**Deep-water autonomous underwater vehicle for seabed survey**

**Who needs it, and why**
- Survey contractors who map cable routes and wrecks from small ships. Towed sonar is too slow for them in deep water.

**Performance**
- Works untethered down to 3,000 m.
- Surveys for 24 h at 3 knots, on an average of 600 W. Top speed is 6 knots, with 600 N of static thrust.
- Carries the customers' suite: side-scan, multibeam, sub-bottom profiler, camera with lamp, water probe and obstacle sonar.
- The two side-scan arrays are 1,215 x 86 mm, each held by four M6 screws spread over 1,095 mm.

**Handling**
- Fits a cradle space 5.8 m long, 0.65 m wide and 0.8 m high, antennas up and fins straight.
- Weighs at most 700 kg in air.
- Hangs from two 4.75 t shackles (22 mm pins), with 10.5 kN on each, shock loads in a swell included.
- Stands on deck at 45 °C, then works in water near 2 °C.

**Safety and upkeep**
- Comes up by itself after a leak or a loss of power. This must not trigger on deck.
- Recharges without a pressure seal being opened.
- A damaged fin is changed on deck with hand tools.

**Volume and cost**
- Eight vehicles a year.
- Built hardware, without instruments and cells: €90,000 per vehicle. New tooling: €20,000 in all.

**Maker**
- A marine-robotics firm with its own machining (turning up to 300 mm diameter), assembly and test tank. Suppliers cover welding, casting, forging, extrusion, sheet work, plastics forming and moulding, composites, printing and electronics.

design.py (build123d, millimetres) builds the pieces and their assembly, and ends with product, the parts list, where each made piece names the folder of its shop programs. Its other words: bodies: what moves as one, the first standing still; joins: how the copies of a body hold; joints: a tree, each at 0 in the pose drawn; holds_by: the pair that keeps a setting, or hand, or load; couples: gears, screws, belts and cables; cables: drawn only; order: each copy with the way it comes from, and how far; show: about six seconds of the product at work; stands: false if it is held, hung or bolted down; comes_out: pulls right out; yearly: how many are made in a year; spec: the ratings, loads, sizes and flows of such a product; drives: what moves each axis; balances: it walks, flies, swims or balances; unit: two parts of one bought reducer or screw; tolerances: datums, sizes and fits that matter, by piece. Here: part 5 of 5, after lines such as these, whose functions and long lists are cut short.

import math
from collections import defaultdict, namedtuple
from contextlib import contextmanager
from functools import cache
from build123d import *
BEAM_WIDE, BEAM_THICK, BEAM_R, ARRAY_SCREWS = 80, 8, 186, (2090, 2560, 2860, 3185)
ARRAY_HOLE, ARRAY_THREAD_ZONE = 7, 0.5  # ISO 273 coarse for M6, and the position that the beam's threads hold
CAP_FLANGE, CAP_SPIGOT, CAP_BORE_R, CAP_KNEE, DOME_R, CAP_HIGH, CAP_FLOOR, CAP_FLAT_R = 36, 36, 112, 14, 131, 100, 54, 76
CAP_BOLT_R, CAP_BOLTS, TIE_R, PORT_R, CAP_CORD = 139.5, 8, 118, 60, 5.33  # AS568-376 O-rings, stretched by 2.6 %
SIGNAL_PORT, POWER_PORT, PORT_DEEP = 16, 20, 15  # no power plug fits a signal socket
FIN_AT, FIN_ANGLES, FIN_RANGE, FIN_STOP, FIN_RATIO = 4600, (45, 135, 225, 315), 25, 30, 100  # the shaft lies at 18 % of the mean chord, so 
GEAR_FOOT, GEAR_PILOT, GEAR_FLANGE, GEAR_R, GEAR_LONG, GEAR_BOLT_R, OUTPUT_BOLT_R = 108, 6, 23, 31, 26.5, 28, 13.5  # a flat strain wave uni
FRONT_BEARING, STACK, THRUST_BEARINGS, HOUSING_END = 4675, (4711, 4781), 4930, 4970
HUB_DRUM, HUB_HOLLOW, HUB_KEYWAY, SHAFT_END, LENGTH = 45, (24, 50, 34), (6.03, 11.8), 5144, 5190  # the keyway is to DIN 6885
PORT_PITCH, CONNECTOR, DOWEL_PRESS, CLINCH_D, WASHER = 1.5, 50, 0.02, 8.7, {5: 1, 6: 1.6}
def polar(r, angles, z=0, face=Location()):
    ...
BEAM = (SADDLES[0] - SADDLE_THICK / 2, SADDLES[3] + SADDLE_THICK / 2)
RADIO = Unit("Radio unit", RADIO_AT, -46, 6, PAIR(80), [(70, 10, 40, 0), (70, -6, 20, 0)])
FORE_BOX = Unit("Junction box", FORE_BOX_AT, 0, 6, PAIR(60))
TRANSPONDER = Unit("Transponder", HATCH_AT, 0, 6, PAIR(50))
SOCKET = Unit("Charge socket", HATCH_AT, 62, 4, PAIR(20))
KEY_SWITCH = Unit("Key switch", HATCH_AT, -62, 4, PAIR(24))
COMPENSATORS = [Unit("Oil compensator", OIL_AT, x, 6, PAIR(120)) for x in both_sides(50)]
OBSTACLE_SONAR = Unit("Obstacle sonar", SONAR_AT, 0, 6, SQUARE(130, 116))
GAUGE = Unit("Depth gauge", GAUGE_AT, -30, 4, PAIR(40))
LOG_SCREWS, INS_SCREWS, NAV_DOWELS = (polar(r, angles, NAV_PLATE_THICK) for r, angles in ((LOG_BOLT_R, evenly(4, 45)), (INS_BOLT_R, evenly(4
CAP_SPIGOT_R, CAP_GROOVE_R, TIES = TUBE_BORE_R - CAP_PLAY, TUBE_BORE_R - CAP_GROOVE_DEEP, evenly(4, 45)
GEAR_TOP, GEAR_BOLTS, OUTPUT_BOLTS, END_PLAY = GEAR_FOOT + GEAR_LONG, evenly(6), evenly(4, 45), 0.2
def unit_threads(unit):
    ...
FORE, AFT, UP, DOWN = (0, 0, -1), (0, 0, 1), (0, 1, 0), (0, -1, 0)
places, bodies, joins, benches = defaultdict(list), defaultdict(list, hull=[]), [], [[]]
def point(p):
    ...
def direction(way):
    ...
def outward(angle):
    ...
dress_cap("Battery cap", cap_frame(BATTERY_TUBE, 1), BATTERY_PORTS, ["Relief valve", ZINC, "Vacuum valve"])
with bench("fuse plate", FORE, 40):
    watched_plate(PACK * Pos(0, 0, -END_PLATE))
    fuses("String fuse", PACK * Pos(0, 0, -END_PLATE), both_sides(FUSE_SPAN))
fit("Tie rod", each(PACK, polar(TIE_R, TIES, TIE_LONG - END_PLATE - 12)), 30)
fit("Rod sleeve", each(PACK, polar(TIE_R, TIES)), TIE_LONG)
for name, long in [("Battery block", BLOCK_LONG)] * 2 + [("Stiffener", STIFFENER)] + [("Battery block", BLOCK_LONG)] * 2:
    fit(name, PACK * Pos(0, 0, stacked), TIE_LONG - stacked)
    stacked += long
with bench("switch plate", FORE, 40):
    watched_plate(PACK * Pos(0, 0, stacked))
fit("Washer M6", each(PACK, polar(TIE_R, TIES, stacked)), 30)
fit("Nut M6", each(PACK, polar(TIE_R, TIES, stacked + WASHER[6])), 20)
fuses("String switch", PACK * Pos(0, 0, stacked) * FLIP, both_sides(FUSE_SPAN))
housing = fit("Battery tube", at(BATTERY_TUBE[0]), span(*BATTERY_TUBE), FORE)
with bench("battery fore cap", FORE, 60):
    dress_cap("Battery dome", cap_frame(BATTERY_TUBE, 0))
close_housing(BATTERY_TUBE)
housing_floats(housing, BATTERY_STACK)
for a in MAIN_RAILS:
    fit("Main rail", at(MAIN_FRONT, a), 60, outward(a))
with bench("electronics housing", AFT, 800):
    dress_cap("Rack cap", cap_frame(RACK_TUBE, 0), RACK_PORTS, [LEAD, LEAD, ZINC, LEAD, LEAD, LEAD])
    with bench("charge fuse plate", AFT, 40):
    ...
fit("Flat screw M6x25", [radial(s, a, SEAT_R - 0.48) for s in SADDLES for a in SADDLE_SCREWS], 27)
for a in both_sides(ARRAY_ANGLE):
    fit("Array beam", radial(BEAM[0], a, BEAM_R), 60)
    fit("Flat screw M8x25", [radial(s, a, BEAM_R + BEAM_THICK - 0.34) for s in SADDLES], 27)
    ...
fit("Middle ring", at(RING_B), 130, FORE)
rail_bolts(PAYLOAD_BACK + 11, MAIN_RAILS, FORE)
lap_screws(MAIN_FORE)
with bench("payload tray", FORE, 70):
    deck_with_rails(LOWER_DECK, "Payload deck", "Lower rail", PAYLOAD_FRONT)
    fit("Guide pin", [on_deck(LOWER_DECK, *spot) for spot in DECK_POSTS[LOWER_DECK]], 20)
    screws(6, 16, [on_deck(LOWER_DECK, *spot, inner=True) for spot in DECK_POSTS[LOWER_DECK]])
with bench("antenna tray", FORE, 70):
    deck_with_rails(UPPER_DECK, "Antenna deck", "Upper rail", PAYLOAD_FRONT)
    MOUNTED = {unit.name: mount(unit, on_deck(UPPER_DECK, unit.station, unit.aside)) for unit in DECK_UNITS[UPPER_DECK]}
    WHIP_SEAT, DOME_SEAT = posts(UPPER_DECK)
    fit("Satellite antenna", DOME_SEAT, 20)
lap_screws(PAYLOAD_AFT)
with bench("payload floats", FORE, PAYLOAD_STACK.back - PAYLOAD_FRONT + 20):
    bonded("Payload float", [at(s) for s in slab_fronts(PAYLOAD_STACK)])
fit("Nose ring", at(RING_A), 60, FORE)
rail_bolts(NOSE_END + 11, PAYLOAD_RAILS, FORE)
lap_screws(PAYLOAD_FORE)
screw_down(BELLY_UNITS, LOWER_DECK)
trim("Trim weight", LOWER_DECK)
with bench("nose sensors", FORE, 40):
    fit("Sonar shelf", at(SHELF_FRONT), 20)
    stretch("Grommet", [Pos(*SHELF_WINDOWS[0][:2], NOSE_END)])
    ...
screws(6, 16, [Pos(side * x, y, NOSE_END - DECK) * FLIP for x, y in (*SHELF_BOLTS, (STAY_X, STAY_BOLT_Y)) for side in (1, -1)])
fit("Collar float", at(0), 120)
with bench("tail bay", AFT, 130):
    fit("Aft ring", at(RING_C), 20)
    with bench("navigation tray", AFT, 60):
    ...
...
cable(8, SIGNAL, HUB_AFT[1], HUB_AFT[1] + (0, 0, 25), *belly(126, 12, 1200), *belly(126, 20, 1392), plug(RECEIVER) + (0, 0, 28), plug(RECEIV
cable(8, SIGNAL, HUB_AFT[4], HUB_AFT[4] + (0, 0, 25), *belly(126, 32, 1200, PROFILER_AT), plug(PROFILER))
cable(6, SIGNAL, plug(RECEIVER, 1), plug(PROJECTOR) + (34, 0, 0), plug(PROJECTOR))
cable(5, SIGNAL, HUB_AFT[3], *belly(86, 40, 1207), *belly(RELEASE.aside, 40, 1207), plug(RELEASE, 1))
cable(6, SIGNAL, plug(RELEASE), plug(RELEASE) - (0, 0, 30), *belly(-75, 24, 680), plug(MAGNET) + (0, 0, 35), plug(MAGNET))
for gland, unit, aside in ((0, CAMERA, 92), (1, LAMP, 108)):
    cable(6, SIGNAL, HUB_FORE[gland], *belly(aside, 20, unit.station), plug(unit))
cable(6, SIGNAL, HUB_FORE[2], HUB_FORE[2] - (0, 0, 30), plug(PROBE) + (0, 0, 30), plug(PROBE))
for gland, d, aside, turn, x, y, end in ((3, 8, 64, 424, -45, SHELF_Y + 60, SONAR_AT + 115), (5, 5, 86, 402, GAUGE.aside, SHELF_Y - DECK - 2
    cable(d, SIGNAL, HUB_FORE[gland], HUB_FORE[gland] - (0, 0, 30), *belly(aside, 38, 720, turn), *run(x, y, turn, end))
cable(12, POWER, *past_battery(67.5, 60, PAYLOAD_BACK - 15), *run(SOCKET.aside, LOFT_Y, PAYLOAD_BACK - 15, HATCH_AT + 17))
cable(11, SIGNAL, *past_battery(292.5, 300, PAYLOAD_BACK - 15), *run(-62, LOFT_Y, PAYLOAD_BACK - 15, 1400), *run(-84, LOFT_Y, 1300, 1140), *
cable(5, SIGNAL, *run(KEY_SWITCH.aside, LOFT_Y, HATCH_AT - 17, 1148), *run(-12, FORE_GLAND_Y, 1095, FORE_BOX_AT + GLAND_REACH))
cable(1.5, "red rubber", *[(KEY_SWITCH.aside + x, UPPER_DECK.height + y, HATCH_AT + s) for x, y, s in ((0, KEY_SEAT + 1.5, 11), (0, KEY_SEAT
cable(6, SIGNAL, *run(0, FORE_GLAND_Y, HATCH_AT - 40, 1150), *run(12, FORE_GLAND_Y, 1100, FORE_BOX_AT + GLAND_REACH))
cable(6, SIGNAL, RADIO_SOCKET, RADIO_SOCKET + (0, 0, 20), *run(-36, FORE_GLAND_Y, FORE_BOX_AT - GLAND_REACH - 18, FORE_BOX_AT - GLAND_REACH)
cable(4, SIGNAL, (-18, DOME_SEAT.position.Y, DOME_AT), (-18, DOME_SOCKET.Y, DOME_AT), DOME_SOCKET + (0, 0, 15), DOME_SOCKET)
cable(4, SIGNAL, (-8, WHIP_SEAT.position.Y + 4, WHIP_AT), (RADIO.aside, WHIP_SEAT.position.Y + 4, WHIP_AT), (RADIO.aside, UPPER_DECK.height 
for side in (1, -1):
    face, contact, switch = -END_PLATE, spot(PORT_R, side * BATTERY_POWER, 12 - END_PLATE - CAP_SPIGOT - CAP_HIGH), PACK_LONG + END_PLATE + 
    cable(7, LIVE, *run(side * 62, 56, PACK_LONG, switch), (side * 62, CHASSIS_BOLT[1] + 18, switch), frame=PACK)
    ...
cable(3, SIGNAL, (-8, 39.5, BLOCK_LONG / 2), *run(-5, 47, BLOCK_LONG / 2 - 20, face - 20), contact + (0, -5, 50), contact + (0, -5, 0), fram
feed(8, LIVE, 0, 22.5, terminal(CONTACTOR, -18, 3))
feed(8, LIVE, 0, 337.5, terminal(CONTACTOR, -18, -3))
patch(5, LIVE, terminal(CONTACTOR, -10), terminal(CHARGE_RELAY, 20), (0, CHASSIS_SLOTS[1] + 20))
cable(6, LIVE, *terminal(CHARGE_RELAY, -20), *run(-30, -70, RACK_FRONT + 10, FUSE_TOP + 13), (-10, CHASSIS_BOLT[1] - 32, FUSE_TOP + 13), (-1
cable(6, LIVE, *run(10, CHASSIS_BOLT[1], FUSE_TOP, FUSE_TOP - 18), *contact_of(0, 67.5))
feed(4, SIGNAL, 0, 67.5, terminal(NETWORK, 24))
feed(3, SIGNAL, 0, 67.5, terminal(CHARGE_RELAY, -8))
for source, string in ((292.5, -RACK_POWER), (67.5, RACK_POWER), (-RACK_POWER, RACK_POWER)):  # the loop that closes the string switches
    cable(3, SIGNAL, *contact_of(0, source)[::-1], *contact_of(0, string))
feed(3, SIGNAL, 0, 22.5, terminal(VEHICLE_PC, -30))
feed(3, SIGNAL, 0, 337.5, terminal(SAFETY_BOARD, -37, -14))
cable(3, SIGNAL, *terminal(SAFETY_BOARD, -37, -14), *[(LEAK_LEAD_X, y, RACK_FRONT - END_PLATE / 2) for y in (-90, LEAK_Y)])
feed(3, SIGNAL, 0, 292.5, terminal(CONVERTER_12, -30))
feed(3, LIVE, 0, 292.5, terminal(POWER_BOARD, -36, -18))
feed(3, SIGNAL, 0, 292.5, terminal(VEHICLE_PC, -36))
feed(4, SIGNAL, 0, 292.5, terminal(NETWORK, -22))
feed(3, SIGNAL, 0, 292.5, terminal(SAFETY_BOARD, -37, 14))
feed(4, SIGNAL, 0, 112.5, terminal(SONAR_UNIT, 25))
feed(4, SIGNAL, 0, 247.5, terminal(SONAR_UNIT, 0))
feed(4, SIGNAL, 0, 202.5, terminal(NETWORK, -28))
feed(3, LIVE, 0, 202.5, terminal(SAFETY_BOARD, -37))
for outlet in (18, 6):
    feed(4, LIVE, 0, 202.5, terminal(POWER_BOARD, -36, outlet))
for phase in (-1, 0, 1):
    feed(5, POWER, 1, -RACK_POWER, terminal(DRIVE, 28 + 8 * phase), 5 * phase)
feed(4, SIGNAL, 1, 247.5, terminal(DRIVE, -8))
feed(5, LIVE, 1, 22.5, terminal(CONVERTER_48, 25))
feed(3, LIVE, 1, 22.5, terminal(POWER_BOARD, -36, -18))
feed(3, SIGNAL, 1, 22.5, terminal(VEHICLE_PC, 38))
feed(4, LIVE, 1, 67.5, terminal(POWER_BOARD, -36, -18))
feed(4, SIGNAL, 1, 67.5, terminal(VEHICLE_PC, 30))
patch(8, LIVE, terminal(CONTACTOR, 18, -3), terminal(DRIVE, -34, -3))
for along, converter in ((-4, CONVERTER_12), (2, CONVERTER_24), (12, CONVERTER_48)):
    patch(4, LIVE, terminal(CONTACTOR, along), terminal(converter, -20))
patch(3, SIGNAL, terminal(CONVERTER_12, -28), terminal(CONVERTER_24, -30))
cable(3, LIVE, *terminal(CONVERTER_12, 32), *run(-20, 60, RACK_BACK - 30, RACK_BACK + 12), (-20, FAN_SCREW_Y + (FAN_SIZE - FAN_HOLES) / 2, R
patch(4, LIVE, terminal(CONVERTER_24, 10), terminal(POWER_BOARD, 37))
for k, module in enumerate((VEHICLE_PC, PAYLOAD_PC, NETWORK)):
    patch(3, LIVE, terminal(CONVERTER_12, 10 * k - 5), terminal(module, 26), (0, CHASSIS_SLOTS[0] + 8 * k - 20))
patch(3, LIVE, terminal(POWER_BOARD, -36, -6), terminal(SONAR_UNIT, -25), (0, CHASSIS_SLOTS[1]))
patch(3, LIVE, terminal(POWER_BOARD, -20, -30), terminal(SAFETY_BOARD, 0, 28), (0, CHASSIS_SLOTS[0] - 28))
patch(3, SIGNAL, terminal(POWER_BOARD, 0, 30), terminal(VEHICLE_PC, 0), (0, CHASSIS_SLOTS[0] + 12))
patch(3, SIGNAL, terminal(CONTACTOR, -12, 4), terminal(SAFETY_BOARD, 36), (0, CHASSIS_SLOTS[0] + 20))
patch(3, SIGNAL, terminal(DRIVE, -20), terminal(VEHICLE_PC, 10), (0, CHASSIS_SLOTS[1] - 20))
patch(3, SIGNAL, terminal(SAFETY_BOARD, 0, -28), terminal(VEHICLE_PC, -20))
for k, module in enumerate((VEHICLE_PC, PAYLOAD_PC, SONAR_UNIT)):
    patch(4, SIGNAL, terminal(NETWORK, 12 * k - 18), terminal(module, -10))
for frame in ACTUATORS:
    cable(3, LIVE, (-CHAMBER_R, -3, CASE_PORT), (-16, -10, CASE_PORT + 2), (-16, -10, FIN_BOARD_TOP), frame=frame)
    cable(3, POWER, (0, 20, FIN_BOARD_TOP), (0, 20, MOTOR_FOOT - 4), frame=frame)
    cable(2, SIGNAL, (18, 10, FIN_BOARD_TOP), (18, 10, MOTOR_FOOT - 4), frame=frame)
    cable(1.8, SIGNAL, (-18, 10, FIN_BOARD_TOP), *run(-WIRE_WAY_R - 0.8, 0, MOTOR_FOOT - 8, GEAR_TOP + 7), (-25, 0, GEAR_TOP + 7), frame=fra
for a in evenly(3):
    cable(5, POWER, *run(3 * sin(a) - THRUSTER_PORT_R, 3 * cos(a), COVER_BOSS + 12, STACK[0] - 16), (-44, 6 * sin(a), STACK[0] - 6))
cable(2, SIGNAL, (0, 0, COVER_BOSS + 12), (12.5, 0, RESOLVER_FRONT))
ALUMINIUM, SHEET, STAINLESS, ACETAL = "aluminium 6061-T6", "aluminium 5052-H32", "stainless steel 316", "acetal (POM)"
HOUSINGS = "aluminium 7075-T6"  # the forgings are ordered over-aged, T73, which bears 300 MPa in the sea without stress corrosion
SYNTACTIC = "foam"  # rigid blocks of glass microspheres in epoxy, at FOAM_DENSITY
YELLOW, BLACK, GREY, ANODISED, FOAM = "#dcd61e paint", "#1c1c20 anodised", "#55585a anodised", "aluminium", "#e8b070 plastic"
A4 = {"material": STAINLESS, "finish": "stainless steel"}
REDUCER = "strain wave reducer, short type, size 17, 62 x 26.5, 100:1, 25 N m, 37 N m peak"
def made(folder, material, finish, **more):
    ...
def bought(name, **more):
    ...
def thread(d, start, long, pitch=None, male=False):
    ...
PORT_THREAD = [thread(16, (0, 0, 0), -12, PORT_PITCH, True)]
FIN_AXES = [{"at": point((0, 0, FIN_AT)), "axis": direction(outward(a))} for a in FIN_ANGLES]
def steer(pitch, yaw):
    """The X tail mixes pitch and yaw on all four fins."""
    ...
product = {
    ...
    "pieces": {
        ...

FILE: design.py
        "Pale skin cup": made("skin_cup", ACETAL, "#dcd61e plastic"),
        "Lifting eye": made("lifting_eye", STAINLESS, "blackened steel"),
        "Bollard foot": made("bollard_foot", STAINLESS, "stainless steel"),
        "Bollard": made("bollard", ALUMINIUM, BLACK),
        "Modem guard": made("modem_guard", "PA12", "black plastic"),
        "Nose ring": made("nose_ring", ALUMINIUM, YELLOW),
        "Middle ring": made("middle_ring", ALUMINIUM, YELLOW),
        "Aft ring": made("aft_ring", ALUMINIUM, YELLOW),
        "Cone ring": made("cone_ring", ALUMINIUM, ANODISED),
        "Upper rail": made("upper_rail", ALUMINIUM, BLACK),
        "Lower rail": made("lower_rail", ALUMINIUM, BLACK),
        "Main rail": made("main_rail", ALUMINIUM, BLACK),
        "Tail rail": made("tail_rail", ALUMINIUM, BLACK),
        "Saddle": made("saddle", ACETAL, "white plastic"),
        "Array beam": made("array_beam", ALUMINIUM, ANODISED),
        "Antenna deck": made("antenna_deck", SHEET, ANODISED),
        "Payload deck": made("payload_deck", SHEET, ANODISED),
        "Modem deck": made("modem_deck", SHEET, ANODISED),
        "Navigation deck": made("navigation_deck", SHEET, ANODISED),
        "Sonar shelf": made("sonar_shelf", SHEET, ANODISED),
        "Shelf stay": made("shelf_stay", SHEET, ANODISED),
        "Post": made("post", ALUMINIUM, ANODISED),
        "Navigation plate": made("navigation_plate", ALUMINIUM, ANODISED),
        "Tail web": made("tail_web", ALUMINIUM, ANODISED),
        "Tail bulkhead": made("tail_bulkhead", ALUMINIUM, ANODISED),
        "Long float": made("long_float", SYNTACTIC, FOAM),
        "Short float": made("short_float", SYNTACTIC, FOAM),
        "Flank float": made("flank_float", SYNTACTIC, FOAM),
        "Payload float": made("payload_float", SYNTACTIC, FOAM),
        "Collar float": made("collar_float", SYNTACTIC, FOAM),
        "Tail float": made("tail_float", SYNTACTIC, FOAM),
        "Core float": made("core_float", SYNTACTIC, FOAM),
        "Deck float": made("deck_float", SYNTACTIC, FOAM),
        "Beam float": made("beam_float", SYNTACTIC, FOAM),
        "Ring float": made("ring_float", SYNTACTIC, FOAM),
        "Cone float": made("cone_float", SYNTACTIC, FOAM),
        "Stern float": made("stern_float", SYNTACTIC, FOAM),
        "Middle stern float": made("middle_stern_float", SYNTACTIC, FOAM),
        "Aft stern float": made("aft_stern_float", SYNTACTIC, FOAM),
        "Trim weight": made("trim_weight", "mild steel S235", "dark grey paint"),
        "Aft trim weight": made("aft_trim_weight", "mild steel S235", "dark grey paint"),
        "Battery tube": made("battery_tube", HOUSINGS, GREY),
        "Rack tube": made("rack_tube", HOUSINGS, GREY),
        "Battery cap": made("battery_cap", HOUSINGS, GREY, threads=[thread(6, tuple(tie.position), 14) for tie in polar(TIE_R, TIES, -CAP_SPIGOT)]),
        "Battery dome": made("battery_dome", HOUSINGS, GREY),
        "Rack cap": made("rack_cap", HOUSINGS, GREY),
        "Stiffener": made("stiffener", HOUSINGS, GREY),
        "End plate": made("end_plate", ACETAL, "white plastic"),
        "Chassis": made("chassis", SHEET, ANODISED),
        "Heat shoe": made("heat_shoe", ALUMINIUM, "aluminium"),
        "Power board": made("power_board", "FR4", "green plastic"),
        "Safety board": made("safety_board", "FR4", "green plastic"),
        "Fin driver board": made("fin_driver_board", "FR4", "green plastic"),
        "Fin": made("fin", "PA12", YELLOW),
        "Fin shaft": made("fin_shaft", STAINLESS, "stainless steel"),
        "Fin coupling": made("fin_coupling", ALUMINIUM, ANODISED),
        "Rotor shaft": made("rotor_shaft", STAINLESS, "stainless steel"),
        "Actuator case": made("actuator_case", ALUMINIUM, BLACK),
        "Actuator cap": made("actuator_cap", ALUMINIUM, BLACK),
        "Actuator head": made("actuator_head", ALUMINIUM, BLACK),
        "Fin bush": made("fin_bush", ACETAL, "white plastic"),
        "Motor cover": made("motor_cover", ALUMINIUM, BLACK),
        "Motor case": made("motor_case", ALUMINIUM, BLACK),
        "Bearing housing": made("bearing_housing", ALUMINIUM, BLACK),
        "Seal carrier": made("seal_carrier", ALUMINIUM, BLACK),
        "Tail ring": made("tail_ring", ACETAL, "black plastic"),
        "Propeller shaft": made("propeller_shaft", STAINLESS, "stainless steel"),
        "Propeller": made("propeller", "aluminium A356", "black paint"),
        "Spinner": made("spinner", ALUMINIUM, BLACK),
        "Drop weight": made("drop_weight", "mild steel S235", "dark grey paint"),
        "Guide pin": made("guide_pin", STAINLESS, "stainless steel"),
        "Flank array": bought("side-scan sonar array 300 kHz, 1215 x 86, 3000 m", grams=6000, finish="black plastic"),
        "Obstacle sonar": bought("forward-looking imaging sonar 720 kHz 24 V 20 W, 3000 m", grams=4200, finish="black plastic", threads=unit_threads(OBSTACLE_SONAR)),
        "Multibeam projector": bought("multibeam projector 400 kHz, 3000 m", grams=2900, finish="black plastic"),
        "Multibeam receiver": bought("multibeam receiver 400 kHz 24 V 45 W, 3000 m", grams=3900, finish="black plastic"),
        "Sub-bottom profiler": bought("sub-bottom profiler 2-16 kHz 24 V 30 W, 3000 m", grams=4800, finish="black plastic"),
        "Camera": bought("subsea camera 24 V 8 W, 3000 m", grams=1200, finish="titanium"),
        "Lamp": bought("subsea LED lamp 24 V 30 W, 3000 m", grams=600, finish="titanium"),
        "Payload hub": bought("subsea Ethernet switch and serial server with power outlets, 12 sockets, 24 V 5 W, 3000 m", grams=800, finish="grey plastic"),
        "Water probe": bought("flow-through conductivity and temperature probe 24 V 1 W, 3000 m", grams=450, finish="titanium"),
        "Depth gauge": bought("pressure sensor 400 bar 24 V, RS-232", grams=250, finish="titanium", threads=unit_threads(GAUGE)),
        "Inertial unit": bought("fibre-optic inertial navigation unit 24 V 15 W, 3000 m", grams=4700, finish="titanium"),
        "Doppler log": bought("Doppler velocity log 600 kHz 24 V 5 W, 3000 m", grams=5200, finish="dark blue plastic", threads=[thread(6, (hole.position.X, hole.position.Y, 0), -12) for hole in LOG_SCREWS]),
        "Transponder": bought("acoustic positioning transponder 24 V 5 W with standby cells for 30 days, 3000 m", grams=600, finish="black plastic", threads=unit_threads(TRANSPONDER)),
        "Acoustic modem": bought("acoustic modem 24 V 20 W, 3000 m", grams=800, finish="black plastic"),
        "Flasher": bought("xenon flasher 12 V 2 W, 3000 m", grams=250, finish="#e8ecd0 plastic"),
        "Satellite antenna": bought("GNSS and Iridium antenna 50 ohm with LED flasher, 3000 m", grams=180, finish="#d8dce6 plastic", threads=[thread(8, (0, 0, 0), -14, male=True)]),
        "Whip antenna": bought("Wi-Fi and UHF whip antenna 50 ohm, 3000 m", grams=50, finish="black rubber", threads=[thread(8, (0, 0, 0), -14, male=True)]),
        "Junction box": bought("oil-filled junction box with diaphragm lid, 8 glands", grams=450, finish="grey plastic", threads=unit_threads(FORE_BOX)),
        "Charge socket": bought("wet-mate charge and Ethernet socket 150 V 25 A, with its cap", grams=90, finish="black rubber", threads=unit_threads(SOCKET)),
        "Key switch": bought("potted reed switch with a key socket, three poles, 24 V 1 A", grams=50, finish="red plastic", threads=unit_threads(KEY_SWITCH)),
        "Key": bought("magnet key with a pull eye, snap bead and lanyard, moulded in rubber", grams=12, finish="red rubber", material="rubber EPDM"),
        "Backup battery": bought("potted lithium-ion battery 14.4 V 70 Wh with charger, protection and thermistor, 3000 m", grams=700, finish="orange plastic"),
        "Oil compensator": bought("sprung oil compensator 0.5 l 0.5 bar", grams=1200, finish="grey plastic", threads=unit_threads(COMPENSATORS[0])),
        "Release magnet": bought("potted permanent holding magnet 1200 N, energise to release, 24 V 12 W", grams=850, finish="zinc steel"),
        "Release controller": bought("drop weight controller 24 V with its own cells, pressure switch and watchdog input, 3000 m", grams=550, finish="titanium"),
        "Magnet armature": bought("armature plate 65 for a holding magnet, with push-off pin", grams=250, finish="zinc steel"),
        "Anode": bought("zinc anode 50 x 12", grams=165, finish="zinc"),
        "Battery block": bought("lithium-ion battery block 50 V 3.6 kWh 50 A with protection, thermistor and RS-485 monitor", grams=18000, finish="blue plastic"),
        "String fuse": bought("fuse 150 V 40 A in its holder", grams=60, finish="white plastic"),
        "String switch": bought("solid-state battery switch 150 V 50 A with precharge, earth-fault trip and enable loop", grams=120, finish="black plastic"),
        "Charge fuse": bought("fuse 150 V 25 A in its holder", grams=60, finish="white plastic"),
        "Fan": bought("fan 80 x 80 x 25, 12 V 3 W", grams=90, finish="black plastic"),
        "Gap pad": bought("self-adhesive thermal gap pad 3 W/mK with slip film, 360 x 40 x 2", grams=80, finish="light blue plastic", material="silicone"),
        "Leak probe": bought("leak probe, two electrodes", grams=4, finish="green plastic"),
        "Grommet": bought("grommet strip for sheet of 4", grams=3, finish="black rubber", material="rubber EPDM"),
        "Slot grommet": bought("grommet strip for sheet of 4", grams=3, finish="black rubber", material="rubber EPDM"),
        "Float bed": bought("solid neoprene strip 40 x 2, 940 long", grams=100, finish="black rubber", material="rubber CR"),
        "Panel tape": bought("solid elastic bonding tape 25 x 1, 270 long", grams=7, finish="grey rubber", material="TPE"),
        "Cone tape": bought("solid elastic bonding tape 25 x 1, 200 long", grams=5, finish="grey rubber", material="TPE"),
        "Float garter": bought("endless EPDM band 20 x 3, 1150 long, stretched by a fifth", grams=85, finish="black rubber", material="rubber EPDM"),
        "Thruster drive": bought("servo drive 200 V 35 A, 70 A peak, resolver input", grams=700, finish="dark grey paint"),
        "Contactor": bought("contactor 200 V 100 A with precharge, coil 24 V 2 W", grams=400, finish="black plastic"),
        "Converter 12 V": bought("isolated converter 100 V to 12 V 150 W with input fuse and enable pin", grams=220, finish="aluminium"),
        "Converter 24 V": bought("isolated converter 100 V to 24 V 400 W with input fuse and enable pin", grams=220, finish="aluminium"),
        "Converter 48 V": bought("isolated converter 100 V to 48 V 500 W with input fuse and enable pin", grams=220, finish="aluminium"),
        "Vehicle computer": bought("PC/104 computer 12 V 12 W with CAN and RS-485", grams=450, finish="dark grey paint"),
        "Payload computer": bought("PC/104 computer 12 V 25 W with 4 TB of storage", grams=500, finish="dark grey paint"),
        "Sonar transceiver": bought("side-scan sonar transceiver 24 V 40 W", grams=600, finish="dark grey paint"),
        "Charge relay": bought("charge relay 150 V 25 A with blocking diode, closed by the charger's pilot", grams=200, finish="aluminium"),
        "Radio unit": bought("Wi-Fi, UHF, GNSS and Iridium unit 24 V 6 W with two coaxial sockets and beacon cells for 10 days, 3000 m", grams=600, finish="titanium", threads=unit_threads(RADIO)),
        "Ethernet switch": bought("Ethernet switch, 8 ports, 12 V 4 W", grams=160, finish="aluminium"),
        "Bulkhead connector": bought("wet-mate bulkhead connector M16 x 1.5 with Ethernet pairs, 300 V 25 A, with its coded plug", grams=70, finish="black rubber", threads=PORT_THREAD),
        "Power connector": bought("wet-mate power connector M20 x 1.5 with pilot pins, 300 V 80 A, with its coded plug", grams=110, finish="black rubber", threads=[thread(POWER_PORT, (0, 0, 0), -12, PORT_PITCH, True)]),
        "Blanking plug": bought("blanking plug M16 x 1.5 with O-ring", grams=12, finish="aluminium", threads=PORT_THREAD),
        "Vacuum valve": bought("vacuum port M16 x 1.5 with plug", grams=15, finish="aluminium", threads=PORT_THREAD),
        "Relief valve": bought("pressure relief valve M16 x 1.5, 0.7 bar", grams=20, finish="aluminium", threads=PORT_THREAD),
        "Anode plug": bought("zinc anode on a sealing plug M16 x 1.5", grams=110, finish="zinc", threads=PORT_THREAD),
        "Oil fitting": bought("hose fitting M16 x 1.5", grams=45, finish="stainless steel", threads=PORT_THREAD),
        "Hose fitting": bought("fitting M12 x 1.5 for an oil-filled cable hose", grams=25, finish="stainless steel", threads=[thread(12, (0, 0, 0), -7, PORT_PITCH, True)]),
        "Bleed screw": bought("countersunk sealing screw M6 x 10 with O-ring", grams=3, threads=[thread(6, (0, 0, -3.72), -6.28, male=True)], **A4),
        "Fin stator": bought("frameless brushless motor 52 with Hall sensors, 48 V 60 W, 0.27 N m", grams=120, finish="copper"),
        "Fin rotor": bought("frameless brushless motor 52 with Hall sensors, 48 V 60 W, 0.27 N m", grams=60, finish="steel"),
        "Gearbox case": bought(REDUCER, grams=290, finish="steel"),
        "Gearbox input": bought(REDUCER, grams=50, finish="steel"),
        "Gearbox output": bought(REDUCER, grams=120, finish="steel", threads=[thread(5, tuple(hole.position), -10) for hole in polar(OUTPUT_BOLT_R, OUTPUT_BOLTS, GEAR_TOP)]),
        "Rotor bearing inner": bought("BEARING 6800"),
        "Rotor bearing outer": bought("BEARING 6800"),
        "Encoder head": bought("absolute magnetic encoder 17 bit 5 V 60 mA, read head", grams=8, finish="green plastic"),
        "Encoder ring": bought("absolute magnetic encoder 17 bit, ring 30", grams=12, finish="steel"),
        "Fin key": bought("parallel key DIN 6885 A 3x3x8", grams=0.5, finish="steel"),
        "Stop pin": bought("hardened dowel pin ISO 8734 6x40", grams=9, finish="steel"),
        "Circlip": bought("circlip DIN 471 18x1.2", grams=1.3, finish="stainless steel", material=STAINLESS),
        "Shim washer": bought("shim washer DIN 988 18x25x1", grams=2, **A4),
        "Thruster stator": bought("frameless brushless motor 140, 100 V 2 kW, 16 N m", grams=5200, finish="copper"),
        "Thruster rotor": bought("frameless brushless motor 140, 100 V 2 kW, 16 N m", grams=2300, finish="steel"),
        "Rotor key": bought("parallel key DIN 6885 A 8x7x50", grams=21, finish="steel"),
        "Propeller key": bought("parallel key DIN 6885 A 6x6x50", grams=14, finish="stainless steel"),
        "Resolver stator": bought("frameless resolver size 15", grams=45, finish="copper"),
        "Resolver rotor": bought("frameless resolver size 15", grams=25, finish="steel"),
        "Front bearing inner": bought("BEARING 6205"),
        "Front bearing outer": bought("BEARING 6205"),
        "Thrust bearing inner": bought("angular-contact ball bearing 7205", grams=45, finish="steel"),
        "Thrust bearing outer": bought("angular-contact ball bearing 7205", grams=85, finish="steel"),
        "Bearing nut": bought("bearing lock nut KM5, M25 x 1.5", grams=25, finish="steel", threads=[thread(25, (0, 0, 0), 7, 1.5)]),
        "Seal head": bought("mechanical face seal 22, DIN 24960 short form, sprung carbon head", grams=60, finish="stainless steel"),
        "Seal seat": bought("mechanical face seal 22, DIN 24960 short form, silicon carbide seat", grams=20, finish="dark grey plastic"),
        "Seal washer": bought("support washer DIN 988 22x32x2", grams=7, **A4),
        "Thrust washer": bought("stainless washer 18 x 44 x 2", grams=20, finish="stainless steel"),
        "Hub washer": bought("stainless washer DIN 6340 M12", grams=30, finish="stainless steel"),
        "Rod sleeve": bought("insulating tube 9 x 6.2 x 880", grams=45, finish="#d8d0a0 plastic", material="phenolic laminate"),
        "Cover washer": bought("stainless washer ISO 7093 M6", grams=3, finish="stainless steel"),
        "Board spacer": bought("nylon spacer 3.2 x 6 x 4", grams=0.1, finish="white plastic"),
        "Cap O-ring": bought("O-ring AS568-376, 90 Shore", grams=22, finish="black rubber", material="rubber NBR"),
        "Back-up ring": bought("PTFE back-up ring for AS568-376, 4.3 x 1.5", grams=11, finish="white plastic", material="PTFE", flexible=True),
        "Cover O-ring": bought("ORING 135x3", material="rubber NBR"),
        "Housing O-ring": bought("ORING 129x3", material="rubber NBR"),
        "Carrier O-ring": bought("ORING 48.5x2", material="rubber NBR"),
        "Actuator O-ring": bought("ORING 64.5x2", material="rubber NBR"),
        "Shaft seal": bought("ORING 19x2.5", material="rubber NBR"),
        "Dowel 6x20": bought("ISO2338 6x20", **A4),
        "Standoff": bought("STANDOFF M3x10"),
        "Tie rod": bought("ROD M6x926", **A4),
        "Nut M6": bought("ISO7040 M6", **A4),
        "Nut M12": bought("ISO7040 M12", **A4),
        "Washer M5": bought("ISO7089 M5", **A4),
        "Washer M6": bought("ISO7089 M6", **A4),
        "Clinch nut": bought("CLINCH M6", **A4),
        "Tapping screw": bought("TAPPING 3.5x13", finish=YELLOW, material=STAINLESS),
        "Skin screw": bought("ISO10642 M6x12", **A4),
        "Black skin screw": bought("ISO10642 M6x12", finish="blackened steel", material=STAINLESS),
        "Tail ring screw": bought("ISO10642 M6x20", finish="blackened steel", material=STAINLESS),
        "Hatch screw": bought("ISO10642 M6x60", **A4),
        "Lap screw": bought("ISO10642 M8x25", finish="blackened steel", material=STAINLESS),
        "Flat screw M4x12": bought("ISO10642 M4x12", **A4),
        "Flat screw M6x20": bought("ISO10642 M6x20", **A4),
        "Flat screw M6x25": bought("ISO10642 M6x25", **A4),
        "Flat screw M6x45": bought("ISO10642 M6x45", **A4),
        "Flat screw M8x25": bought("ISO10642 M8x25", **A4),
        "Button screw M6x16": bought("ISO7380 M6x16", **A4),
        "Button screw M8x25": bought("ISO7380 M8x25", **A4),
        "Black screw M6x40": bought("ISO4762 M6x40", finish="blackened steel", material=STAINLESS),
        "Screw M3x6": bought("ISO4762 M3x6", **A4),
        "Screw M3x10": bought("ISO4762 M3x10", **A4),
        "Screw M3x30": bought("ISO4762 M3x30", **A4),
        "Screw M4x12": bought("ISO4762 M4x12", **A4),
        "Screw M4x16": bought("ISO4762 M4x16", **A4),
        "Screw M4x20": bought("ISO4762 M4x20", **A4),
        "Screw M4x35": bought("ISO4762 M4x35", **A4),
        "Screw M5x12": bought("ISO4762 M5x12", **A4),
        "Screw M5x16": bought("ISO4762 M5x16", **A4),
        "Screw M5x40": bought("ISO4762 M5x40", **A4),
        "Screw M5x50": bought("ISO4762 M5x50", **A4),
        "Screw M6x16": bought("ISO4762 M6x16", **A4),
        "Screw M6x20": bought("ISO4762 M6x20", **A4),
        "Screw M6x25": bought("ISO4762 M6x25", **A4),
        "Screw M6x30": bought("ISO4762 M6x30", **A4),
        "Screw M6x60": bought("ISO4762 M6x60", **A4),
        "Screw M8x20": bought("ISO4762 M8x20", **A4),
        "Screw M8x25": bought("ISO4762 M8x25", **A4),
        "Screw M8x30": bought("ISO4762 M8x30", **A4),
        "Screw M8x35": bought("ISO4762 M8x35", **A4),
        "Screw M10x40": bought("ISO4762 M10x40", **A4),
        "Screw M10x50": bought("ISO4762 M10x50", **A4),
    },

    "bodies": bodies,
    "joins": joins,
    "joints": [
        {"name": "propeller", "type": "hinge", "on": "hull", "moves": "propeller", "at": point((0, 0, THRUST_BEARINGS)), "axis": direction(AFT)},
        *[{"name": fin, "type": "hinge", "on": "hull", "moves": fin, **axis, "range": [-FIN_RANGE, FIN_RANGE]} for fin, axis in zip(FINS, FIN_AXES)],
        *[{"name": fin + " rotor", "type": "hinge", "on": "hull", "moves": fin + " rotor", **axis} for fin, axis in zip(FINS, FIN_AXES)],
        {"name": "drop weight", "type": "slide", "on": "hull", "moves": "drop weight", "at": point(WEIGHT.position), "axis": direction(DOWN), "range": [0, 110], "comes_out": True,
         "holds_by": ["Release magnet-1", "Magnet armature-1"]},
    ],
    "couples": [{"follows": fin + " rotor", "drive": fin, "ratio": -FIN_RATIO, "between": [f"Gearbox input-{k}", f"Gearbox output-{k}"], "unit": True} for k, fin in enumerate(FINS, 1)],
    "drives": [
        {"joint": "propeller", "by": ["Thruster stator-1", "Thruster rotor-1"], "rated": 16, "peak": 32, "speed": 7200, "brake": False},
        *[{"joint": fin, "by": [f"Fin stator-{k}", f"Fin rotor-{k}"], "rated": 20, "peak": 30, "speed": 30, "brake": False} for k, fin in enumerate(FINS, 1)],
    ],
    "cables": cables,
    "order": benches[0],
    "show": [
        {"move": {"propeller": 720}, "seconds": 1, "steady": True},
        {"move": {"propeller": 1800, **steer(22, 0)}, "seconds": 1, "steady": True},
        {"move": {"propeller": 2880, **steer(0, 22)}, "seconds": 1.5, "steady": True},
        {"move": {"propeller": 3960, **steer(0, -22)}, "seconds": 1.5, "steady": True},
        {"move": {"propeller": 5040, **steer(-22, 0)}, "seconds": 1.5, "steady": True},
        {"move": {"propeller": 5400, **steer(0, 0), "drop weight": 110}, "seconds": 1},
    ],
    "tolerances": {"Array beam": {"datums": [[BEAM_WIDE, 0, BEAM_THICK], [BEAM_WIDE, BEAM_WIDE / 2, BEAM_THICK / 2], [0, 0, BEAM_THICK / 2]],
                                  "features": [{"at": [s - BEAM[0], 0, BEAM_THICK / 2], "position": ARRAY_THREAD_ZONE} for s in ARRAY_SCREWS]}},
    "balances": True,  # it swims: the water carries it, and its low centre of gravity keeps it upright. On deck it lies in a cradle
    "stands": False,
    "spec": {"size": [LENGTH, None, None], "grams": 550000, "volts": 100, "watts": 600, "run_hours": 24, "ip": 68,
             "loads": [*[{"on": f"Lifting eye-{k}", "newtons": 10500, "way": direction(UP)} for k in (1, 2)],  # the aft eye's share of twice the flooded weight
                       {"on": "Fin-1", "newtons": 300, "way": direction(outward(FIN_ANGLES[1]))},  # hard over at 6 knots
                       {"on": "Propeller-1", "newtons": 600, "way": direction(FORE)}]},  # bollard pull at the rated torque
}
